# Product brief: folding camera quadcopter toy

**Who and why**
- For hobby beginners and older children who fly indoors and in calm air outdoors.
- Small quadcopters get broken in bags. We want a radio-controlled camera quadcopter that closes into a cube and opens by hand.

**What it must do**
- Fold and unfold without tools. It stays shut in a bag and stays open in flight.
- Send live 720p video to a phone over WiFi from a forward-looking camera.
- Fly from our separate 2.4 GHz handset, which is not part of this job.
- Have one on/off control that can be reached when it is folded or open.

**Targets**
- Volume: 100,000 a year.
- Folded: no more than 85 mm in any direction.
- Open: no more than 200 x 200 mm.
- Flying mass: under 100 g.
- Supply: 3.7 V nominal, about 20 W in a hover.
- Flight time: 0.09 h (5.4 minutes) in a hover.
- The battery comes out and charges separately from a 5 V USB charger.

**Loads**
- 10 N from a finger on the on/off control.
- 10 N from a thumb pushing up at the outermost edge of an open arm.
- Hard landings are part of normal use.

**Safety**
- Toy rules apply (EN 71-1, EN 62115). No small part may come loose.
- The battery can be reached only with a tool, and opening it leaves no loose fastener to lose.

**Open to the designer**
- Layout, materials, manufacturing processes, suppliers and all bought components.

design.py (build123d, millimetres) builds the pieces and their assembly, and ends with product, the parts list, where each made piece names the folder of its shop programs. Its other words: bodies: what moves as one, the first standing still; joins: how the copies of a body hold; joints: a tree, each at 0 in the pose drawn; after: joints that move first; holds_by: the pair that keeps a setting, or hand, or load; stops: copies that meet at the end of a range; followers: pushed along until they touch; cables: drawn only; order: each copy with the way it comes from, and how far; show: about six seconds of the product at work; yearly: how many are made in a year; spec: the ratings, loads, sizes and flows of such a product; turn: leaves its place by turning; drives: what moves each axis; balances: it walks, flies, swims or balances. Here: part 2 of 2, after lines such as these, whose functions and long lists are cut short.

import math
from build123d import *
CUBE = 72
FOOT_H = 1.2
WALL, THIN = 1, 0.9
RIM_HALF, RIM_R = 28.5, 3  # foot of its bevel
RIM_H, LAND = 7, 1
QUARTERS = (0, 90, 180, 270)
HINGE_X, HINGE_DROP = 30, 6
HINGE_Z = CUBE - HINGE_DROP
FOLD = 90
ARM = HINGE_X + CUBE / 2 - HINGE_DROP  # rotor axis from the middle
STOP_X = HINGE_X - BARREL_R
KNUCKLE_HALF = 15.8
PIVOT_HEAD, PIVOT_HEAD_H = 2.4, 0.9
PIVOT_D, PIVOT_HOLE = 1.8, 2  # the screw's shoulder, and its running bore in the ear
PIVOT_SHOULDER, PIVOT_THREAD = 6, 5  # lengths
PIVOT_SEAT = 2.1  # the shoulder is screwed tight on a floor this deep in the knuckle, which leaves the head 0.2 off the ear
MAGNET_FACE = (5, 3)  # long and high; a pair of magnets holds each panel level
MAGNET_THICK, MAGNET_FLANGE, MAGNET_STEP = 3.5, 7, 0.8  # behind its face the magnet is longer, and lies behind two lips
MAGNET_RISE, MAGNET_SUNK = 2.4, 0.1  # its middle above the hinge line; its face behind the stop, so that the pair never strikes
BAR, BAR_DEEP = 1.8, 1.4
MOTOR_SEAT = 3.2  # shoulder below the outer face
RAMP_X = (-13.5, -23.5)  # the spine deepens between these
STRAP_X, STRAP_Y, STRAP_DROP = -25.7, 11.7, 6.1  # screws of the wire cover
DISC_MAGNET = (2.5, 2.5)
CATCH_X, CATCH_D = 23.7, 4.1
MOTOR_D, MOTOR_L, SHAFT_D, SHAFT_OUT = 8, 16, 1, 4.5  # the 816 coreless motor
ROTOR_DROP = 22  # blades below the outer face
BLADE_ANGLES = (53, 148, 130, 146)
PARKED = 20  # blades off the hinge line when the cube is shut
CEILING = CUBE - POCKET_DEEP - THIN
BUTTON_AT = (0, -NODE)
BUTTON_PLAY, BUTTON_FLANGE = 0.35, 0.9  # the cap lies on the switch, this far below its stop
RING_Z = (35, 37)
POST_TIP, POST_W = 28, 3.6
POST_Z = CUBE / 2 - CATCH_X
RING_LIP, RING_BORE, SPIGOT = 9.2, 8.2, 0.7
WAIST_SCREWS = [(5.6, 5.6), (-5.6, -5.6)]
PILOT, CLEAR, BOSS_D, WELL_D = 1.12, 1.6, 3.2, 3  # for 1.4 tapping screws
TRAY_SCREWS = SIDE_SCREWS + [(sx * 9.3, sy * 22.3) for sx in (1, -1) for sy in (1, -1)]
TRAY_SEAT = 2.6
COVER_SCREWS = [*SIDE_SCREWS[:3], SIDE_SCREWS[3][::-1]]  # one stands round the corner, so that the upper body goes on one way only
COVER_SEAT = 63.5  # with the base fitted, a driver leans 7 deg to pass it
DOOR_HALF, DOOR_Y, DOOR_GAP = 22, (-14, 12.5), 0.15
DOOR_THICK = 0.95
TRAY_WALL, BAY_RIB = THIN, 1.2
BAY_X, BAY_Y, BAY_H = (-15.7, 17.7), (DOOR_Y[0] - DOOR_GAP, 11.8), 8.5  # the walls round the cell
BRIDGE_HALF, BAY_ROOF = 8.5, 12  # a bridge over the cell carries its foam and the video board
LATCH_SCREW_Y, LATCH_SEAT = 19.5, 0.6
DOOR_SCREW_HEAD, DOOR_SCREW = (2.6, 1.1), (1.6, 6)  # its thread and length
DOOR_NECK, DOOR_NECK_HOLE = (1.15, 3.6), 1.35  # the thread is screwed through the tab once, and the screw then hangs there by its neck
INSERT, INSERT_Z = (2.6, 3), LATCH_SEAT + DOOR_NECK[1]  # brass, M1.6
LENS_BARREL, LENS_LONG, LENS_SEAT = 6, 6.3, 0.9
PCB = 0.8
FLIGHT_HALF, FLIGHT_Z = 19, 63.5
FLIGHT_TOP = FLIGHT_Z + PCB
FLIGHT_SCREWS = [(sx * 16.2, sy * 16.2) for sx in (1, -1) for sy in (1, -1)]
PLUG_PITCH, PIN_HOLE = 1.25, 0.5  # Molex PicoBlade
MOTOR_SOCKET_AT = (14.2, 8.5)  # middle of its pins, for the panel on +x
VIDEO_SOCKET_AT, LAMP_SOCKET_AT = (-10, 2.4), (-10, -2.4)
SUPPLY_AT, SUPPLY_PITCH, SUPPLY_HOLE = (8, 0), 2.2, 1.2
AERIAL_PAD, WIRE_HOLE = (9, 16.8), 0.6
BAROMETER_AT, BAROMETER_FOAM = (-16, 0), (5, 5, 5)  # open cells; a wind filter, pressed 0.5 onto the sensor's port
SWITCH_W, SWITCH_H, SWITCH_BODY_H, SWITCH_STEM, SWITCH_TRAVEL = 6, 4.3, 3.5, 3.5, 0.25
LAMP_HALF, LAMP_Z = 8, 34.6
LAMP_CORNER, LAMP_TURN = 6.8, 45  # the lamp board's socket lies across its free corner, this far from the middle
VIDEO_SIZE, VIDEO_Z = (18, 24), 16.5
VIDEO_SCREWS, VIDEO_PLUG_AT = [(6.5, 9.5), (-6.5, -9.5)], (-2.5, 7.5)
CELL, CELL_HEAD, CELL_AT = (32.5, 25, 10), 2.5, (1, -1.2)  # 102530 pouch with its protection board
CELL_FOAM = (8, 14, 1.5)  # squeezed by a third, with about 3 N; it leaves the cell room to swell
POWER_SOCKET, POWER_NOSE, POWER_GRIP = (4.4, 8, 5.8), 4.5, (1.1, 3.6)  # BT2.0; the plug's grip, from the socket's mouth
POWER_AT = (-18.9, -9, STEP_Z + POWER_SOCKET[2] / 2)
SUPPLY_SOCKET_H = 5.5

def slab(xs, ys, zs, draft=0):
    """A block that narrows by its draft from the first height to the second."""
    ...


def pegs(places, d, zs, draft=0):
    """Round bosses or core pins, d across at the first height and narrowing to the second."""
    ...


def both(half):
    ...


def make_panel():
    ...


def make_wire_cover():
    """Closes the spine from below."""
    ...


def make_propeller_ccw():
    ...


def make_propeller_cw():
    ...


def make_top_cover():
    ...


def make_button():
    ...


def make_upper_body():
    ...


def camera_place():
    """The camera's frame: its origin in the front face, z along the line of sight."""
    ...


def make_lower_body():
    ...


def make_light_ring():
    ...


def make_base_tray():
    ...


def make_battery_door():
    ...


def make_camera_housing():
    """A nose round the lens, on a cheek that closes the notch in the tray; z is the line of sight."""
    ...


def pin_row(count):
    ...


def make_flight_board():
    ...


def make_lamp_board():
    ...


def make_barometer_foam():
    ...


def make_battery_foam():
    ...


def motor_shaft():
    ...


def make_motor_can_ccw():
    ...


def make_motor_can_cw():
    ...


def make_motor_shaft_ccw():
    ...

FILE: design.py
def make_motor_shaft_cw():
    return motor_shaft()


def pan_screw(head, high, *shank):
    """Pan head with a cross recess, on a shank of (diameter, depth) corners that points to -z."""
    with BuildPart() as screw:
        with BuildSketch(Plane.XZ):
            Polygon((0, high), (0.36 * head, high), (head / 2, 0.58 * high), (head / 2, 0), *[(d / 2, -deep) for d, deep in shank], (0, -shank[-1][1]), align=None)
        revolve(axis=Axis.Z)
        for turn in (0, 90):
            with Locations(Location((0, 0, high), turn)):
                Box(0.55 * head, 0.13 * head, high, mode=Mode.SUBTRACT)
    return screw.part


def tapping_screw(d, length):
    return pan_screw(1.9 * d, 0.83 * d, (d, 0), (d, length - 0.8 * d), (0.22 * d, length))


def make_case_screw():
    return tapping_screw(1.4, 5)


def make_short_screw():
    return tapping_screw(1.4, 4)


def make_waist_screw():
    return tapping_screw(1.7, 7)


def make_pivot_screw():
    d, length = 1.4, PIVOT_SHOULDER + PIVOT_THREAD
    return pan_screw(PIVOT_HEAD, PIVOT_HEAD_H, (PIVOT_D, 0), (PIVOT_D, PIVOT_SHOULDER), (d, PIVOT_SHOULDER), (d, length - 0.8 * d), (0.22 * d, length))


def make_door_screw():
    (d, length), (neck, necked) = DOOR_SCREW, DOOR_NECK
    return pan_screw(*DOOR_SCREW_HEAD, (neck, 0), (neck, necked), (d, necked), (d, length - 0.2), (d - 0.4, length))


def make_door_insert():
    with BuildPart() as insert:
        add(pegs([(0, 0)], INSERT[0], (0, -INSERT[1])))
        add(pegs([(0, 0)], DOOR_SCREW[0], (0, -INSERT[1])), mode=Mode.SUBTRACT)
    return insert.part


def stepped_magnet():
    """Its face on x = 0, its flange toward +x. It fits its slot only face outward, so a pair that attracts takes one of each pole."""
    long, high = MAGNET_FACE
    with BuildPart() as magnet:
        add(slab((0, MAGNET_STEP), both(long / 2), both(high / 2)))
        add(slab((MAGNET_STEP, MAGNET_THICK), both(MAGNET_FLANGE / 2), both(high / 2)))
        chamfer(magnet.edges().filter_by(Plane.XY), 0.15)
    return magnet.part


def make_hinge_magnet():
    return stepped_magnet()


def make_ledge_magnet():
    return stepped_magnet()


def make_catch_magnet():
    with BuildPart() as magnet:
        add(pegs([(0, 0)], DISC_MAGNET[0], (0, DISC_MAGNET[1])))
        chamfer(magnet.edges().filter_by(GeomType.CIRCLE), 0.15)
    return magnet.part


def make_switch_body():
    with BuildPart() as body:
        add(slab(both(SWITCH_W / 2), both(SWITCH_W / 2), (0, SWITCH_BODY_H)))
        for y in both(2.25):  # terminals
            add(slab(both(4.5), (y - 0.35, y + 0.35), (0, 0.3)))
        add(pegs([(0, 0)], SWITCH_STEM + 0.2, (SWITCH_BODY_H, SWITCH_BODY_H - 0.8 - SWITCH_TRAVEL)), mode=Mode.SUBTRACT)
    return body.part


def make_switch_plunger():
    with BuildPart() as plunger:
        add(pegs([(0, 0)], SWITCH_STEM, (SWITCH_BODY_H - 0.8, SWITCH_H)))
        chamfer(plunger.edges().sort_by(Axis.Z)[-1], 0.15)
    return plunger.part


PLUG_DEEP, PLUG_THICK, PLUG_SEAT = 4, 2.4, 1.2  # Molex PicoBlade housing; the floor of its socket


def plug_half(count):
    return (count - 1) * PLUG_PITCH / 2 + 1


def signal_plug(count):
    """Nose on z = 0, wires out at +z, a key on +y."""
    half = plug_half(count)
    with BuildPart() as plug:
        add(slab(both(half), both(PLUG_THICK / 2), (0, PLUG_DEEP)))
        chamfer(plug.edges().group_by(Axis.Z)[0], 0.3)
        add(slab(both(half + 0.4), both(PLUG_THICK / 2), (PLUG_DEEP - 0.7, PLUG_DEEP)))
        add(slab(both(0.4), (0, PLUG_THICK / 2 + 0.5), (0.3, PLUG_DEEP)))
    return plug.part


def socket_shroud(count, floor):
    half = plug_half(count)
    with BuildPart() as shroud:
        add(slab(both(half + 0.5), both(PLUG_THICK / 2 + 0.5), (-floor, PLUG_DEEP - 1)))
        add(slab(both(half - 0.01), both(PLUG_THICK / 2 - 0.01), (0, PLUG_DEEP)), mode=Mode.SUBTRACT)
        add(slab(both(0.5), (0, PLUG_THICK), (0, PLUG_DEEP)), mode=Mode.SUBTRACT)
    return shroud.part


def upright_socket(count):
    with BuildPart() as socket:
        with Locations((0, 0, PLUG_SEAT)):
            add(socket_shroud(count, PLUG_SEAT))
        add(pegs([(s, 0) for s in pin_row(count)], PIN_HOLE - 0.1, (0, -PCB - 0.6)))
    return socket.part


def make_motor_socket():
    return upright_socket(2)


def make_motor_plug():
    return signal_plug(2)


def make_video_socket():
    return upright_socket(4)


def make_video_plug():
    return signal_plug(4)


def make_lamp_socket():
    return upright_socket(3)


def make_lamp_plug():
    return signal_plug(3)


def power_nose(less):
    """The keyed nose of the battery plug, along -y from the mouth of its socket; plus is the lower pole."""
    with BuildPart() as nose:
        add(slab(both(POWER_SOCKET[0] / 2 - 0.7 - less), (POWER_GRIP[0], -POWER_NOSE), both(POWER_SOCKET[2] / 2 - 0.7 - less)))
        chamfer(nose.edges().filter_by(Axis.Y).group_by(Axis.Z)[0], 0.7)
    return nose.part


def power_socket(long):
    with BuildPart() as socket:
        add(slab(both(POWER_SOCKET[0] / 2), (0, -long), both(POWER_SOCKET[2] / 2)))
        add(power_nose(0.01), mode=Mode.SUBTRACT)
    return socket.part


def make_battery_socket():
    return power_socket(POWER_SOCKET[1])


def make_supply_socket():
    with BuildPart() as socket:
        add(power_socket(SUPPLY_SOCKET_H))
        with BuildSketch(Plane.XZ.offset(SUPPLY_SOCKET_H)):
            with Locations(*[(0, z) for z in both(SUPPLY_PITCH / 2)]):
                Circle(SUPPLY_HOLE / 2 - 0.1)
        extrude(amount=PCB + 0.6)
    return socket.part


def make_battery_plug():
    with BuildPart() as plug:
        add(power_nose(0))
        add(slab(both(POWER_SOCKET[0] / 2 - 0.2), POWER_GRIP, both(POWER_SOCKET[2] / 2 - 0.3)))
    return plug.part


def make_battery_cell():
    with BuildPart() as cell:
        add(slab((CELL_HEAD - CELL[0] / 2, CELL[0] / 2), both(CELL[1] / 2), (0, CELL[2])))
        fillet(cell.edges().filter_by(Axis.X), 3)
        fillet(cell.faces().sort_by(Axis.X)[-1].edges(), 0.8)
    return cell.part


def make_battery_head():
    with BuildPart() as head:
        add(slab((-CELL[0] / 2, CELL_HEAD - CELL[0] / 2), both(CELL[1] / 2 - 0.3), (0.3, CELL[2] - 0.3)))
        fillet(head.edges().filter_by(Axis.X), 2.7)
    return head.part


def make_video_board():
    with BuildPart() as module:
        with BuildSketch():
            RectangleRounded(*VIDEO_SIZE, 1)
            with Locations(*VIDEO_SCREWS):
                Circle(CLEAR / 2, mode=Mode.SUBTRACT)
        extrude(amount=PCB)
        add(slab((-1, 7), (-4, 4), (PCB, PCB + 0.9)))  # video processor
        add(slab((-7.5, -2.5), (-5, 0), (PCB, PCB + 0.9)))  # WiFi chip
        add(slab((-7.5, -4.3), (1.5, 4), (PCB, PCB + 0.7)))  # crystal
        add(slab((-4, 4), (-11.8, -8.5), (0, -1.2)))  # socket of the flat cable
        with Locations((*VIDEO_PLUG_AT, PCB + PLUG_SEAT)):
            add(socket_shroud(4, PLUG_SEAT))
    return module.part


def make_camera_module():
    with BuildPart() as camera:
        add(pegs([(0, 0)], LENS_BARREL, (-LENS_SEAT, -LENS_LONG)))
        add(pegs([(0, 0)], LENS_BARREL - 1, (-LENS_SEAT, -0.15), 20))
        add(slab(both(3.3), both(3.1), (-LENS_LONG, -LENS_LONG - 2)))  # sensor holder
        add(pegs([(0, 0)], 2, (0, -1)), mode=Mode.SUBTRACT)
    return camera.part


def make_camera_lens():
    with BuildPart() as lens:
        add(pegs([(0, 0)], 2, (-0.3, -1)))
        fillet(lens.edges().sort_by(Axis.Z)[-1], 0.4)
    return lens.part


# ---------------------------------------------------------------- places

BODY = Pos(0, 0, FOOT_H)
SIDES = [BODY * Rot(0, 0, turn) for turn in QUARTERS]
PANELS = [side * Pos(ARM, 0, CUBE) for side in SIDES]
ARMS = ("left", "rear", "right", "front")
HANDS = (1, -1, 1, -1)
FLIP = Rot(180, 0, 0)
MOTORS = [panel * Pos(0, 0, -MOTOR_SEAT - MOTOR_L) * FLIP for panel in PANELS]
ROTORS = [panel * Pos(0, 0, -ROTOR_DROP) * Rot(0, 0, angle - turn) for panel, angle, turn in zip(PANELS, BLADE_ANGLES, QUARTERS)]
SEATED = Pos(0, 0, PLUG_SEAT)
MOTOR_SOCKETS = [side * Pos(*MOTOR_SOCKET_AT, FLIGHT_Z) * Rot(0, 0, 90) * FLIP for side in SIDES]
VIDEO_SOCKET = BODY * Pos(*VIDEO_SOCKET_AT, FLIGHT_Z) * FLIP
LAMP_SOCKETS = [BODY * Pos(*LAMP_SOCKET_AT, FLIGHT_Z) * FLIP, BODY * Rot(0, 0, LAMP_TURN) * Pos(0, LAMP_CORNER, LAMP_Z + PCB)]
SWITCH = BODY * Pos(*BUTTON_AT, FLIGHT_TOP)
POWER = BODY * Pos(POWER_AT[0], POWER_AT[1] + POWER_SOCKET[1] / 2, POWER_AT[2])
SUPPLY = BODY * Pos(*SUPPLY_AT, FLIGHT_Z - SUPPLY_SOCKET_H) * Rot(0, 0, 180) * Rot(-90, 0, 0)
BATTERY = BODY * Pos(*CELL_AT, DOOR_THICK)
VIDEO = BODY * Pos(0, 0, VIDEO_Z)
VIDEO_PLUGS = [VIDEO_SOCKET * SEATED, VIDEO * Pos(*VIDEO_PLUG_AT, PCB) * SEATED]
CAMERA = BODY * camera_place()

if __name__ == "__main__":
    panel, wire_cover = make_panel(), make_wire_cover()
    hinge_magnet, ledge_magnet, catch_magnet = make_hinge_magnet(), make_ledge_magnet(), make_catch_magnet()
    can_ccw, shaft_ccw, ccw = make_motor_can_ccw(), make_motor_shaft_ccw(), make_propeller_ccw()
    can_cw, shaft_cw, cw = make_motor_can_cw(), make_motor_shaft_cw(), make_propeller_cw()
    case_screw, short_screw, waist_screw, pivot_screw = make_case_screw(), make_short_screw(), make_waist_screw(), make_pivot_screw()
    motor_socket, motor_plug, video_plug = make_motor_socket(), make_motor_plug(), make_video_plug()
    lamp_socket, lamp_plug, battery_plug = make_lamp_socket(), make_lamp_plug(), make_battery_plug()
    pivot_y = KNUCKLE_HALF - PIVOT_SEAT + PIVOT_SHOULDER
    assembly = Compound(children=[
        BODY * make_top_cover(),  # Top cover-1
        BODY * make_upper_body(),  # Upper body-1
        BODY * make_light_ring(),  # Light ring-1
        BODY * make_lower_body(),  # Lower body-1
        BODY * make_base_tray(),  # Base tray-1
        BODY * make_battery_door(),  # Battery door-1
        BODY * Pos(*BUTTON_AT) * make_button(),  # Button-1
        CAMERA * make_camera_housing(),  # Camera housing-1
        CAMERA * make_camera_module(),  # Camera module-1
        CAMERA * make_camera_lens(),  # Camera lens-1
        *[place * panel for place in PANELS],  # Panel
        *[place * wire_cover for place in PANELS],  # Wire cover
        *[place * can_ccw for place in MOTORS[0::2]],  # Motor can CCW
        *[place * can_cw for place in MOTORS[1::2]],  # Motor can CW
        *[place * shaft_ccw for place in MOTORS[0::2]],  # Motor shaft CCW
        *[place * shaft_cw for place in MOTORS[1::2]],  # Motor shaft CW
        *[place * ccw for place in ROTORS[0::2]],  # Propeller CCW
        *[place * cw for place in ROTORS[1::2]],  # Propeller CW
        *[side * Pos(STOP_X + MAGNET_SUNK, 0, HINGE_Z + MAGNET_RISE) * hinge_magnet for side in SIDES],  # Hinge magnet
        *[side * Pos(STOP_X - MAGNET_SUNK, 0, HINGE_Z + MAGNET_RISE) * Rot(0, 0, 180) * ledge_magnet for side in SIDES],  # Ledge magnet
        *[place * Pos(CATCH_X, 0, POST_TIP + 0.1 - CUBE / 2) * catch_magnet for place in PANELS],  # Catch magnet
        *[side * Pos(POST_TIP + 0.1, 0, POST_Z) * Rot(0, -90, 0) * catch_magnet for side in SIDES],  # Catch magnet
        *[side * Pos(HINGE_X, way * pivot_y, HINGE_Z) * Rot(-way * 90, 0, 0) * pivot_screw for side in SIDES for way in (1, -1)],  # Pivot screw
        *[place * Pos(STRAP_X, y, -STRAP_DROP - WALL) * FLIP * short_screw for place in PANELS for y in both(STRAP_Y)],  # Short screw
        *[VIDEO * Pos(x, y, PCB) * short_screw for x, y in VIDEO_SCREWS],  # Short screw
        BODY * Pos(0, LATCH_SCREW_Y, LATCH_SEAT) * FLIP * make_door_screw(),  # Door screw-1
        BODY * Pos(0, LATCH_SCREW_Y, INSERT_Z + INSERT[1]) * make_door_insert(),  # Door insert-1
        *[BODY * Pos(x, y, FLIGHT_Z) * FLIP * case_screw for x, y in FLIGHT_SCREWS],  # Case screw
        *[BODY * Pos(x, y, COVER_SEAT) * FLIP * case_screw for x, y in COVER_SCREWS],  # Case screw
        *[BODY * Pos(x, y, TRAY_SEAT) * FLIP * case_screw for x, y in TRAY_SCREWS],  # Case screw
        *[BODY * Pos(x, y, RING_Z[0] - SPIGOT - 0.2 - WALL) * FLIP * waist_screw for x, y in WAIST_SCREWS],  # Waist screw
        BODY * Pos(0, 0, FLIGHT_Z) * make_flight_board(),  # Flight board-1
        BODY * Pos(0, 0, LAMP_Z) * make_lamp_board(),  # Lamp board-1
        VIDEO * make_video_board(),  # Video board-1
        SWITCH * make_switch_body(),  # Switch body-1
        SWITCH * make_switch_plunger(),  # Switch plunger-1
        *[place * motor_socket for place in MOTOR_SOCKETS],  # Motor socket
        *[place * SEATED * motor_plug for place in MOTOR_SOCKETS],  # Motor plug
        VIDEO_SOCKET * make_video_socket(),  # Video socket-1
        *[place * video_plug for place in VIDEO_PLUGS],  # Video plug
        *[place * lamp_socket for place in LAMP_SOCKETS],  # Lamp socket
        *[place * SEATED * lamp_plug for place in LAMP_SOCKETS],  # Lamp plug
        POWER * make_battery_socket(),  # Battery socket-1
        SUPPLY * make_supply_socket(),  # Supply socket-1
        *[place * battery_plug for place in (POWER, SUPPLY)],  # Battery plug
        BATTERY * make_battery_cell(),  # Battery cell-1
        BATTERY * make_battery_head(),  # Battery head-1
        BODY * Pos(0, CELL_AT[1], BAY_ROOF - CELL_FOAM[2]) * make_battery_foam(),  # Battery foam-1
        BODY * Pos(*BAROMETER_AT, CEILING - BAROMETER_FOAM[2]) * make_barometer_foam(),  # Barometer foam-1
    ])


# ---------------------------------------------------------------- product

def point(place, x=0, y=0, z=0):
    return [round(v, 3) for v in (place * Pos(x, y, z)).position]


def heading(place, x, y, z):
    return [round(v, 4) for v in ((place * Pos(x, y, z)).position - place.position).normalized()]


def copies(name, first, last):
    return [f"{name}-{k}" for k in range(first, last + 1)]


def route(body, place, *steps):
    """Cable points (x, y, z, and the way it runs there) given in the frame of a place."""
    return [[body, point(place, *step[:3]), heading(place, *step[3:])] for step in steps]


def moulded(folder, material="ABS", finish="#1c1c1e plastic"):
    return {"folder": folder, "material": material, "finish": finish}


def bought(name, material, finish, grams):
    return {"bought": name, "material": material, "finish": finish, "grams": grams}


# Pieces are named for the way they turn seen from above; the motors hang shaft down, and are sold by the way they turn seen on the shaft.
PROPELLERS, CANS, SHAFTS = ([f"{name} {hand}-{n}" for n in (1, 2) for hand in ("CCW", "CW")] for name in ("Propeller", "Motor can", "Motor shaft"))
MOTOR = "coreless motor 8 x 16, shaft 1, 3.7 V, 55000 rpm unloaded, 0.42 ohm, "
MOTOR_CCW, MOTOR_CW = MOTOR + "clockwise on its shaft, red and blue leads", MOTOR + "anticlockwise on its shaft, white and black leads"
MAGNET_NAME = "stepped block magnet 7 x 3 x 3.5, face 5 x 3, neodymium N52, magnetised through its 3.5, "
SWITCH_NAME = "tactile switch 6 x 6 x 4.3, surface mount, 5 N"
CELL_NAME = "lithium polymer pouch cell 102530, 3.7 V, 550 mAh, 25 C, with a 13 A protection board and its thermistor"
POWER_RATING = "2 pins, 9 A steady and 15 A peak"
CAMERA_NAME = "camera module 720p, 6 mm lens barrel, 3.3 V, with flat cable"
# rotor angles, set by hand before folding, at which neighbouring blades pass each other round the waist
PARK = {f"{arm} rotor": hand * ((turn + PARKED - angle) % 180 - 90) for arm, hand, turn, angle in zip(ARMS, HANDS, QUARTERS, BLADE_ANGLES)}

SIGNAL_WIRE, MOTOR_WIRE, SUPPLY_WIRE = 0.6, 0.8, 1.3  # 30, 26 and 22 AWG, the last with a thin FEP wall
LEAD_BEND = 4  # tightest radius of a supply wire


def at_plug(place, way):
    """A cable point at the back of a PicoBlade plug, leaving it (1) or entering it (-1), and the line of its poles."""
    own = BODY.inverse() * place
    return (*point(own, z=PLUG_DEEP), *heading(own, 0, 0, way)), heading(own, 1, 0, 0)


def abreast(start, middle, end, pole, spread, place=BODY):
    """The cable points of one wire of a bundle that keeps its pole from end to end; between the ends it lies spread from the bundle's middle, and twists evenly."""
    steps = [start[0], *middle, end[0]]
    ways = [Vector(step[3:]).normalized() for step in steps]
    sides = [Vector(start[1])]
    for before, way in zip(ways, ways[1:]):
        sides.append(sides[-1] - (before + way) * sides[-1].dot(way) / (1 + before.dot(way)))
    twist = math.atan2(sides[-1].cross(Vector(end[1])).dot(ways[-1]), sides[-1].dot(Vector(end[1])))
    points = []
    for k, (step, way, side) in enumerate(zip(steps, ways, sides)):
        angle, offset = twist * k / (len(steps) - 1), spread if 0 < k < len(steps) - 1 else pole
        points.append((*(Vector(step[:3]) + (side * math.cos(angle) + way.cross(side) * math.sin(angle)) * offset), *way))
    return route("body", place, *points)


def motor_lead(k, side, colour):
    """From the brush cap along the spine, across the hinge beside its axis, and in a slack bow to the plug; side -1 is plus, on pin 1."""
    y, high, low = side * 0.45, -BAR_DEEP - 0.45, 0.45 - STRAP_DROP
    x, socket_y = MOTOR_SOCKET_AT
    middle = [(24.6, 0, HINGE_Z - 0.2, -1, 0, -0.4), (19, 1, 60.6, -1, 0.25, -1), (x + 0.5, socket_y - 5.6, 56.5, -0.6, 0.7, -0.6), (x - 0.4, socket_y - 3, 55.3, -0.05, 1, 0)]
    inside = abreast(((STOP_X - 1.3, 0, HINGE_Z + 0.2, -1, 0, 0), (0, 1, 0)), middle, at_plug(MOTOR_SOCKETS[0] * SEATED, -1), side * PLUG_PITCH / 2, y, SIDES[k])
    return {"d": MOTOR_WIRE, "finish": colour, "through": [
        *route(f"{ARMS[k]} panel", PANELS[k], (1.5, y, -MOTOR_SEAT - 0.4, -0.6, 0, 1), (-1.6, y, high, -1, 0, 0), (RAMP_X[0] + 1.5, y, high, -1, 0, 0),
               (sum(RAMP_X) / 2, y, -3.6, -1, 0, -0.38), (RAMP_X[1] - 1.5, y, low, -1, 0, 0), (-RIM_HALF + 1.8, y, low, -1, 0, 0)), *inside]}


def battery_lead(side, colour):
    """A loop beside the cell's head, long enough to plug in with the cell held outside the bay; side -1 is plus."""
    head, top, x = CELL_AT[0] - CELL[0] / 2, DOOR_THICK + CELL[2] - 1.25, POWER_AT[0] - 0.5 + side * 0.85
    turn = BAY_Y[1] - LEAD_BEND - 0.9
    return {"d": SUPPLY_WIRE, "finish": colour, "through": [
        *route("body", BODY, (head, turn - 6.5 + side * 0.7, top, -1, 0, 0), (x, turn - 1.5, top, 0, 1, 0), (x, turn + LEAD_BEND, top - LEAD_BEND, 0, 0, -1), (x, turn, top - 2 * LEAD_BEND, 0, -1, 0)),
        *route("body", POWER, (0, POWER_GRIP[1], side * SUPPLY_PITCH / 2, 0, -1, 0))]}


# The supply and video leads each have a loop in the lower flare: drawn out, it lets the base lie open beside the body while they are fitted to it.
def supply_lead(side, colour):
    x, back, z = POWER_AT[0], POWER_AT[1] - POWER_SOCKET[1] / 2, POWER_AT[2]
    middle = [(x + 0.4, back - 5.6, z + 5, 0.15, 0, 1), (-15, -15.6, 15, 0.8, 0.5, 0.7), (-5, -11.8, 20.5, 1, 0.15, 0.2), (6, -6.5, 21.5, 0.5, 1, 0.05),
              (4.6, 1.2, 24.5, -0.6, 0.3, 0.9), (2, 0, 31, -0.1, -0.2, 1), (2, -1, 40, 0.05, -0.1, 1), (6, -2, 47.5, 0.4, 0.2, 1)]
    own = BODY.inverse() * SUPPLY
    start, end = ((x, back, z, 0, -1, 0), (0, 0, 1)), ((*point(own, y=POWER_GRIP[1]), 0, 0, 1), heading(own, 0, 0, 1))
    return {"d": SUPPLY_WIRE, "finish": colour, "through": abreast(start, middle, end, side * SUPPLY_PITCH / 2, side * 0.7)}


def video_lead(s, colour):
    middle = [(-5.5, 6, 26, -1, -0.7, 0.1), (-8.3, -1.5, 26, 0.1, -1, 0), (0, -8.4, 26, 1, 0, 0), (8.4, 0, 26, 0, 1, 0), (3, 7.5, 27, -1, 0.1, 0.15),
              (-1.8, 2.6, 31.5, 0, -0.4, 1), (-1.5, 2, 41, 0.1, 0.1, 1), (2, 7, 49.5, 0, 1, 1), (-2.5, 10.3, 52.5, -1, 0, 0.1), (-8.5, 6.5, 53, -0.6, -1, 0.15)]
    return {"d": SIGNAL_WIRE, "finish": colour, "through": abreast(at_plug(VIDEO_PLUGS[1], 1), middle, at_plug(VIDEO_PLUGS[0], -1), s, 0.55 * s)}


def lamp_lead(s, colour):
    """Its loop in the upper funnel lets the lamp board be plugged outside the neck."""
    middle = [(-4.6, 2.5, 45, 0.1, -1, 0.8), (-2.5, -6.5, 49.5, 0, -1, 0.5), (-6, -10.5, 52.5, -1, 0, 0.2), (-10, -6.5, 53.5, -0.1, 1, 0.1)]
    lower, upper = (place * SEATED for place in LAMP_SOCKETS[::-1])
    return {"d": SIGNAL_WIRE, "finish": colour, "through": abreast(at_plug(lower, 1), middle, at_plug(upper, -1), s, 0.55 * s)}


CAMERA_CABLE = {"d": 0.3, "finish": "amber plastic", "through": [
    *route("body", CAMERA, (0, 3.1, -LENS_LONG - 1.6, 0, 1, 0)), *route("body", BODY, (0, -17.3, 12.6, 0, 0.8, 1)),
    *route("body", VIDEO, (0, -11.8, -0.6, 0, 1, 0))]}
# quarter-wave wires for 2.4 GHz, about 30 long, each soldered at one end and free at the other
RADIO_AERIAL = {"d": SIGNAL_WIRE, "finish": "grey pvc", "through": route(
    "body", BODY, (*AERIAL_PAD, FLIGHT_Z, 0, 0, -1), (5.5, 13.5, 59, -1, -1, -0.1), (0, 5, 58.5, -0.2, -1, 0), (-1, -8, 58.5, 0, -1, 0))}
VIDEO_AERIAL = {"d": SIGNAL_WIRE, "finish": "grey pvc", "through": [
    *route("body", VIDEO, (7.5, -10, PCB, 0, 0, 1)), *route("body", BODY, (10.8, -6, 20.3, 0.2, 1, 0), (11.2, 7, 20.3, 0, 1, 0), (4, 12, 20.3, -1, 0, 0))]}


def panel_steps(k):
    """Cover and panel lie face down on one flat plate, which brings their bores level; the magnets draw the knuckle onto its stop."""
    n, out = k + 1, heading(SIDES[k], 1, 0, 0)
    return [{"group": f"{ARMS[k]} arm", "steps": [
        {"put": [f"Panel-{n}"]},
        {"put": [f"Hinge magnet-{n}"], "from": DOWN, "travel": 8},
        {"put": [f"Catch magnet-{n}"], "from": DOWN, "travel": 10},
        {"put": [CANS[k], SHAFTS[k]], "from": DOWN, "travel": 15},
        {"put": [f"Wire cover-{n}"], "from": DOWN, "travel": 25},
        {"put": copies("Short screw", 2 * n - 1, 2 * n), "from": DOWN, "travel": 10}]},
        {"put": [f"@{ARMS[k]} arm"], "from": out, "travel": 15},
        *[{"put": [f"Pivot screw-{2 * k + j}"], "from": heading(SIDES[k], 0, way, 0), "travel": 12} for j, way in ((1, 1), (2, -1))]]


DOWN, UP = [0, 0, -1], [0, 0, 1]
FULL_THRUST = 0.33  # newtons a rotor
product = {
    "name": "Folding cube camera quadcopter",
    "yearly": 100000,
    "pieces": {
        "Top cover": moulded("top_cover"),
        "Upper body": moulded("upper_body"),
        "Light ring": moulded("light_ring", "PC", "#e4e6e4 plastic"),
        "Lower body": moulded("lower_body"),
        "Base tray": moulded("base_tray"),
        "Battery door": moulded("battery_door"),
        "Button": moulded("button", finish="#f2d410 plastic"),
        "Camera housing": moulded("camera_housing"),
        "Panel": moulded("panel"),
        "Wire cover": moulded("wire_cover"),
        "Propeller CCW": moulded("propeller_ccw", "PA6"),
        "Propeller CW": moulded("propeller_cw", "PA6"),
        "Flight board": {"folder": "flight_board", "material": "FR4", "finish": "green"},
        "Lamp board": {"folder": "lamp_board", "material": "FR4", "finish": "white"},
        "Battery foam": {"folder": "battery_foam", "material": "foam", "finish": "black foam"},
        "Barometer foam": {"folder": "barometer_foam", "material": "foam", "finish": "black foam"},
        "Motor can CCW": bought(MOTOR_CCW, "steel, nickel plated", "nickel", 3.4),
        "Motor shaft CCW": bought(MOTOR_CCW, "stainless steel", "steel", 0.12),
        "Motor can CW": bought(MOTOR_CW, "steel, nickel plated", "nickel", 3.4),
        "Motor shaft CW": bought(MOTOR_CW, "stainless steel", "steel", 0.12),
        "Hinge magnet": bought(MAGNET_NAME + "north on its face", "neodymium", "nickel", 0.51),
        "Ledge magnet": bought(MAGNET_NAME + "south on its face, back marked", "neodymium", "nickel", 0.51),
        "Catch magnet": {"bought": "MAGNET 2.5x2.5", "finish": "nickel"},
        "Pivot screw": {**bought("shoulder tapping screw 1.4 x 11, shoulder 1.8 x 6, pan head", "steel", "zinc steel", 0.19),
                        "threads": [{"male": True, "d": 1.4, "pitch": -0.63, "from": [0, 0, -PIVOT_SHOULDER], "to": [0, 0, -PIVOT_SHOULDER - PIVOT_THREAD]}]},
        "Door screw": {**bought("captive screw M1.6 x 6, neck 1.15 x 3.6, pan head", "steel", "zinc steel", 0.1),
                       "threads": [{"male": True, "d": DOOR_SCREW[0], "pitch": 0.35, "from": [0, 0, -DOOR_NECK[1]], "to": [0, 0, -DOOR_SCREW[1]]}]},
        "Door insert": {"bought": "INSERT M1.6x3"},

        "Short screw": {"bought": "TAPPING 1.4x4"},
        "Case screw": {"bought": "TAPPING 1.4x5"},
        "Waist screw": {"bought": "TAPPING 1.7x7"},
        "Camera module": bought(CAMERA_NAME, "plastic", "black plastic", 0.4),
        "Camera lens": bought(CAMERA_NAME, "glass", "clear", 0.01),
        "Video board": bought("WiFi video module 720p, 2.8 to 4.2 V with its own step-up converter, 0.9 W, 24 x 18", "circuit board", "red plastic", 1.4),
        "Switch body": bought(SWITCH_NAME, "pa6", "black plastic", 0.25),
        "Switch plunger": bought(SWITCH_NAME, "pom", "grey plastic", 0.025),
        "Motor socket": bought("PicoBlade upright socket 53047, 2 pins, 2.5 A", "nylon", "white plastic", 0.07),
        "Motor plug": bought("PicoBlade plug 51021, 2 pins, 2.5 A", "nylon", "white plastic", 0.04),
        "Video socket": bought("PicoBlade upright socket 53047, 4 pins, 1 A", "nylon", "white plastic", 0.1),
        "Video plug": bought("PicoBlade plug 51021, 4 pins, 1 A", "nylon", "white plastic", 0.07),
        "Lamp socket": bought("PicoBlade upright socket 53047, 3 pins, 1 A", "nylon", "white plastic", 0.08),
        "Lamp plug": bought("PicoBlade plug 51021, 3 pins, 1 A", "nylon", "white plastic", 0.05),
        "Battery socket": bought(f"BT2.0 battery socket for a lead, {POWER_RATING}", "nylon", "white plastic", 0.25),
        "Supply socket": bought(f"BT2.0 upright board socket, {POWER_RATING}", "nylon", "white plastic", 0.2),
        "Battery plug": bought(f"BT2.0 battery plug, {POWER_RATING}", "nylon", "white plastic", 0.2),
        "Battery cell": bought(CELL_NAME, "foil pouch, lithium polymer", "aluminium", 13.6),
        "Battery head": bought(CELL_NAME, "circuit board under polyimide tape", "amber plastic", 0.5),
    },
    "bodies": {
        "body": ["Top cover-1"],
        **{f"{arm} panel": [f"Panel-{n}", f"Wire cover-{n}", CANS[n - 1], f"Hinge magnet-{n}", f"Catch magnet-{n}",
                            *copies("Short screw", 2 * n - 1, 2 * n), *copies("Pivot screw", 2 * n - 1, 2 * n)] for n, arm in enumerate(ARMS, 1)},
        **{f"{arm} rotor": [SHAFTS[k], PROPELLERS[k]] for k, arm in enumerate(ARMS)},
        "button": ["Button-1"],
        "plunger": ["Switch plunger-1"],
    },
    "joins": [
        *[join for n in range(1, 5) for join in (
            [CANS[n - 1], f"Panel-{n}", "press"], [PROPELLERS[n - 1], SHAFTS[n - 1], "press"],
            [f"Hinge magnet-{n}", f"Panel-{n}", "glue"], [f"Ledge magnet-{n}", "Top cover-1", "glue"],
            [f"Catch magnet-{n}", f"Panel-{n}", "glue"], [f"Catch magnet-{n + 4}", "Lower body-1", "glue"],
            [f"Motor socket-{n}", "Flight board-1", "solder"], [f"Motor plug-{n}", f"Motor socket-{n}", "press"])],
        *[[name, "Flight board-1", "solder"] for name in ("Switch body-1", "Video socket-1", "Lamp socket-1", "Supply socket-1")],
        ["Lamp socket-2", "Lamp board-1", "solder"],
        *[[f"{name} plug-1", f"{name} socket-1", "press"] for name in ("Video", "Lamp", "Battery")],
        ["Video plug-2", "Video board-1", "press"], ["Lamp plug-2", "Lamp socket-2", "press"], ["Battery plug-2", "Supply socket-1", "press"],
        ["Door insert-1", "Base tray-1", "press"], ["Battery door-1", "Base tray-1", "snap"],
        ["Battery foam-1", "Base tray-1", "glue"],
        ["Barometer foam-1", "Top cover-1", "glue"], ["Camera module-1", "Camera housing-1", "glue"],
    ],
    "joints": [
        # Open, hinge and ledge magnet pull with 8 N, 2.4 above the hinge line: 19 mN m against 2.3 mN m of weight. Swinging an arm down to 60 deg,
        # where its blades reach the body, takes 7.5 mJ, a drop of 12 cm with the rotors off; from any smaller swing the magnets draw it back.
        *[{"name": f"{arm} fold", "type": "hinge", "on": "body", "moves": f"{arm} panel", "at": point(SIDES[k], HINGE_X, 0, HINGE_Z),
           "axis": heading(SIDES[k], 0, 1, 0), "range": [0, FOLD], "after": {f"{arm} rotor": PARK[f"{arm} rotor"]},
           "holds_by": [f"Hinge magnet-{k + 1}", f"Ledge magnet-{k + 1}"]} for k, arm in enumerate(ARMS)],
        *[{"name": f"{arm} rotor", "type": "hinge", "on": f"{arm} panel", "moves": f"{arm} rotor", "at": point(MOTORS[k]), "axis": [0, 0, HANDS[k]]}
          for k, arm in enumerate(ARMS)],
        {"name": "button", "type": "slide", "on": "body", "moves": "button", "at": point(SWITCH, z=SWITCH_H), "axis": DOWN, "range": [-BUTTON_PLAY, SWITCH_TRAVEL],
         "holds_by": "hand"},  # let go, the cap lies on the plunger
        {"name": "switch", "type": "slide", "on": "body", "moves": "plunger", "at": point(SWITCH, z=SWITCH_H), "axis": DOWN, "range": [0, SWITCH_TRAVEL],
         "holds_by": ["Switch plunger-1", "Switch body-1"]},
    ],
    "followers": [{"joint": "switch", "between": ["Switch plunger-1", "Button-1"], "toward": -1}],  # the switch's own dome pushes back
    "stops": [
        *[{"joint": f"{arm} fold", "at": 0, "between": [f"Panel-{n}", "Top cover-1"]} for n, arm in enumerate(ARMS, 1)],
        *[{"joint": f"{arm} fold", "at": FOLD, "between": [f"Catch magnet-{n}", f"Catch magnet-{n + 4}"]} for n, arm in enumerate(ARMS, 1)],
        {"joint": "button", "at": -BUTTON_PLAY, "between": ["Button-1", "Top cover-1"]},
        {"joint": "button", "at": SWITCH_TRAVEL, "between": ["Button-1", "Switch plunger-1"]},
        {"joint": "switch", "at": SWITCH_TRAVEL, "between": ["Switch plunger-1", "Switch body-1"]},
    ],
    # Direct drives, with 0.06 ohm in the cell and supply leads and 0.06 in each motor's switch, shunt and leads.
    # Hover: 26000 rpm, 1 mN m and 1.7 A each at 75% duty, for about 5 minutes.
    # Full throttle: 30500 rpm, 1.36 mN m, 2.3 A and 120 g in all from a cell at 3.7 V; on a fresh cell the 2.5 A limit gives 130 g.
    "drives": [{"joint": f"{arm} rotor", "by": [can, shaft], "rated": 0.001, "peak": 0.0014, "speed": 30500 * 6, "brake": False}
               for arm, can, shaft in zip(ARMS, CANS, SHAFTS)],
    "balances": True,
    # Rails. VBAT: the cell, 3.7 V, 5.3 A in a hover and 10.3 A at most, through its plug, the socket in the tray and the supply lead to J8 and the board's planes.
    #   The cell's 13 A protection board is the fuse. The cell is charged outside, by the same plug.
    #   VSW: VBAT behind the switch Q5 (AO3401A), 0.3 A, for the regulator, the video board and the lamps.
    #   +3V0: U5 (MCP1700), 30 mA, for controller, inertial sensor, barometer and radio, which all sit on the flight board.
    # Motors 1 to 4: low-side switches Q1 to Q4 (CSD17313Q2, 5 A steady and 20 A in a pulse; a stalled motor would take 7) with flyback diodes D1 to D4 (PMEG2020AEA, 2 A steady and 7 A in pulses), by two leads from J1 to J4, plus on pin 1.
    #   Each has a 20 milliohm shunt, which the controller reads in every pulse: it holds the motor to the plug's 2.5 A, and stops all four
    #   when one stays at that limit for 0.2 s on under half duty (a blocked blade, a folded arm). No brakes, no encoders.
    # Camera: the video board's input and its 3.3 V, by one flat cable. Video board: VSW, ground and serial port, by four leads from J5, pole to pole.
    # Lamps: VSW and the low-side switches Q6 (blue, 14 mA) and Q7 (green, 8 mA), by three leads from J6. Radio and WiFi: one wire aerial each.
    # Button SW1, on the flight board, toggles the latch U6, which works Q5 with no part of the controller in it: a press in flight takes
    #   the controller's supply away, and the gates' pull-downs stop all four motors.
    "cables": [
        *[motor_lead(k, side, colour) for k, hand in enumerate(HANDS)
          for side, colour in zip((-1, 1), ("red pvc", "blue pvc") if hand > 0 else ("white pvc", "black pvc"))],
        *[lead(side, colour) for lead in (battery_lead, supply_lead) for side, colour in ((-1, "red plastic"), (1, "black plastic"))],
        *[video_lead(s, f"{colour} pvc") for s, colour in zip(pin_row(4), ("red", "black", "yellow", "white"))],
        *[lamp_lead(s, f"{colour} pvc") for s, colour in zip(pin_row(3), ("red", "blue", "green"))],
        CAMERA_CABLE, RADIO_AERIAL, VIDEO_AERIAL,
    ],
    # It is built on its back. The supply, video and lamp leads are plugged into the flight board and stand up in the middle, and the pieces of the waist
    # go down over them. The base then lies beside the body's rim, takes the far ends of the supply and video leads, and is closed. Nothing is soldered in place.
    "order": [
        {"put": ["Top cover-1"]},
        {"put": copies("Ledge magnet", 1, 4), "from": DOWN, "travel": 8},
        {"put": ["Button-1", "Barometer foam-1"], "from": DOWN, "travel": 12},
        {"group": "flight controller", "steps": [
            {"put": ["Flight board-1"]},
            {"put": ["Switch body-1", "Switch plunger-1"], "from": UP, "travel": 8},
            {"put": [*copies("Motor socket", 1, 4), "Video socket-1", "Lamp socket-1", "Supply socket-1"], "from": DOWN, "travel": 8}]},
        {"put": ["@flight controller"], "from": DOWN, "travel": 15},
        {"put": copies("Case screw", 1, 4), "from": DOWN, "travel": 10},
        *[step for k in range(4) for step in panel_steps(k)],
        {"put": [*copies("Motor plug", 1, 4), "Video plug-1", "Lamp plug-1", "Battery plug-2"], "from": DOWN, "travel": 10},
        {"put": ["Upper body-1"], "from": DOWN, "travel": 25},
        {"put": copies("Case screw", 5, 8), "from": DOWN, "travel": 12},
        {"put": ["Light ring-1"], "from": DOWN, "travel": 8},
        {"group": "lamps", "steps": [
            {"put": ["Lamp board-1"]},
            {"put": ["Lamp socket-2"], "from": UP, "travel": 8},
            {"put": ["Lamp plug-2"], "from": UP, "travel": 8}]},
        {"put": ["@lamps"], "from": DOWN, "travel": 10},
        {"group": "lower half", "steps": [
            {"put": ["Lower body-1"]},
            *[{"put": [f"Catch magnet-{k + 5}"], "from": heading(side, 1, 0, 0), "travel": 6} for k, side in enumerate(SIDES)]]},
        {"put": ["@lower half"], "from": DOWN, "travel": 10},
        {"put": copies("Waist screw", 1, 2), "from": DOWN, "travel": 40},
        {"group": "camera", "steps": [
            {"put": ["Camera housing-1"]},
            {"put": ["Camera module-1", "Camera lens-1"], "from": heading(CAMERA, 0, 0, -1), "travel": 10}]},
        {"group": "base", "steps": [
            {"put": ["Base tray-1"]},
            {"put": ["Door insert-1"], "from": UP, "travel": 8},
            {"put": ["Battery foam-1"], "from": DOWN, "travel": 15},
            {"put": ["@camera"], "from": UP, "travel": 18},
            {"put": ["Video board-1"], "from": UP, "travel": 8},
            {"put": copies("Short screw", 9, 10), "from": UP, "travel": 8},
            {"put": ["Battery socket-1", "Video plug-2"], "from": UP, "travel": 10}]},
        {"put": ["@base"], "from": DOWN, "travel": 20},
        {"put": copies("Case screw", 9, 16), "from": DOWN, "travel": 12},
        {"put": PROPELLERS, "from": DOWN, "travel": 8},
        {"put": ["Battery plug-1"], "path": [[0, POWER_NOSE + 1.5, 0], [0, 0, -12]]},
        {"put": ["Battery cell-1", "Battery head-1"], "from": DOWN, "travel": 15},
        {"put": ["Battery door-1"], "turn": {"at": point(BODY, 0, DOOR_Y[0], TRAY_WALL / 2), "axis": [-1, 0, 0], "angle": 18}, "path": [[0, 2.9, -0.9], [0, 0, -8]]},
        {"put": ["Door screw-1"], "from": DOWN, "travel": 8},
    ],
    "show": [
        {"move": PARK, "seconds": 0.4},
        {"move": {f"{arm} fold": FOLD for arm in ARMS}, "seconds": 1.3},
        {"move": {f"{arm} fold": 0 for arm in ARMS}, "seconds": 1.3},
        {"move": {"button": SWITCH_TRAVEL}, "seconds": 0.2},
        {"move": {"button": 0}, "light": True, "seconds": 0.3},
        {"move": {f"{arm} rotor": 2160 for arm in ARMS}, "seconds": 2.8, "steady": True},
    ],
    "spec": {"size": [177, 177, 73.2], "grams": 88, "volts": 3.7, "watts": 20, "run_hours": 0.09,
             "loads": [*[{"on": can, "newtons": FULL_THRUST, "way": UP} for can in CANS], {"on": "Button-1", "newtons": 10, "way": DOWN},
                       {"on": "Panel-1", "newtons": 10, "way": UP, "at": point(PANELS[0], RIM_HALF - 0.5, 0, -RIM_H)}]},  # a thumb opens it against the stop
}
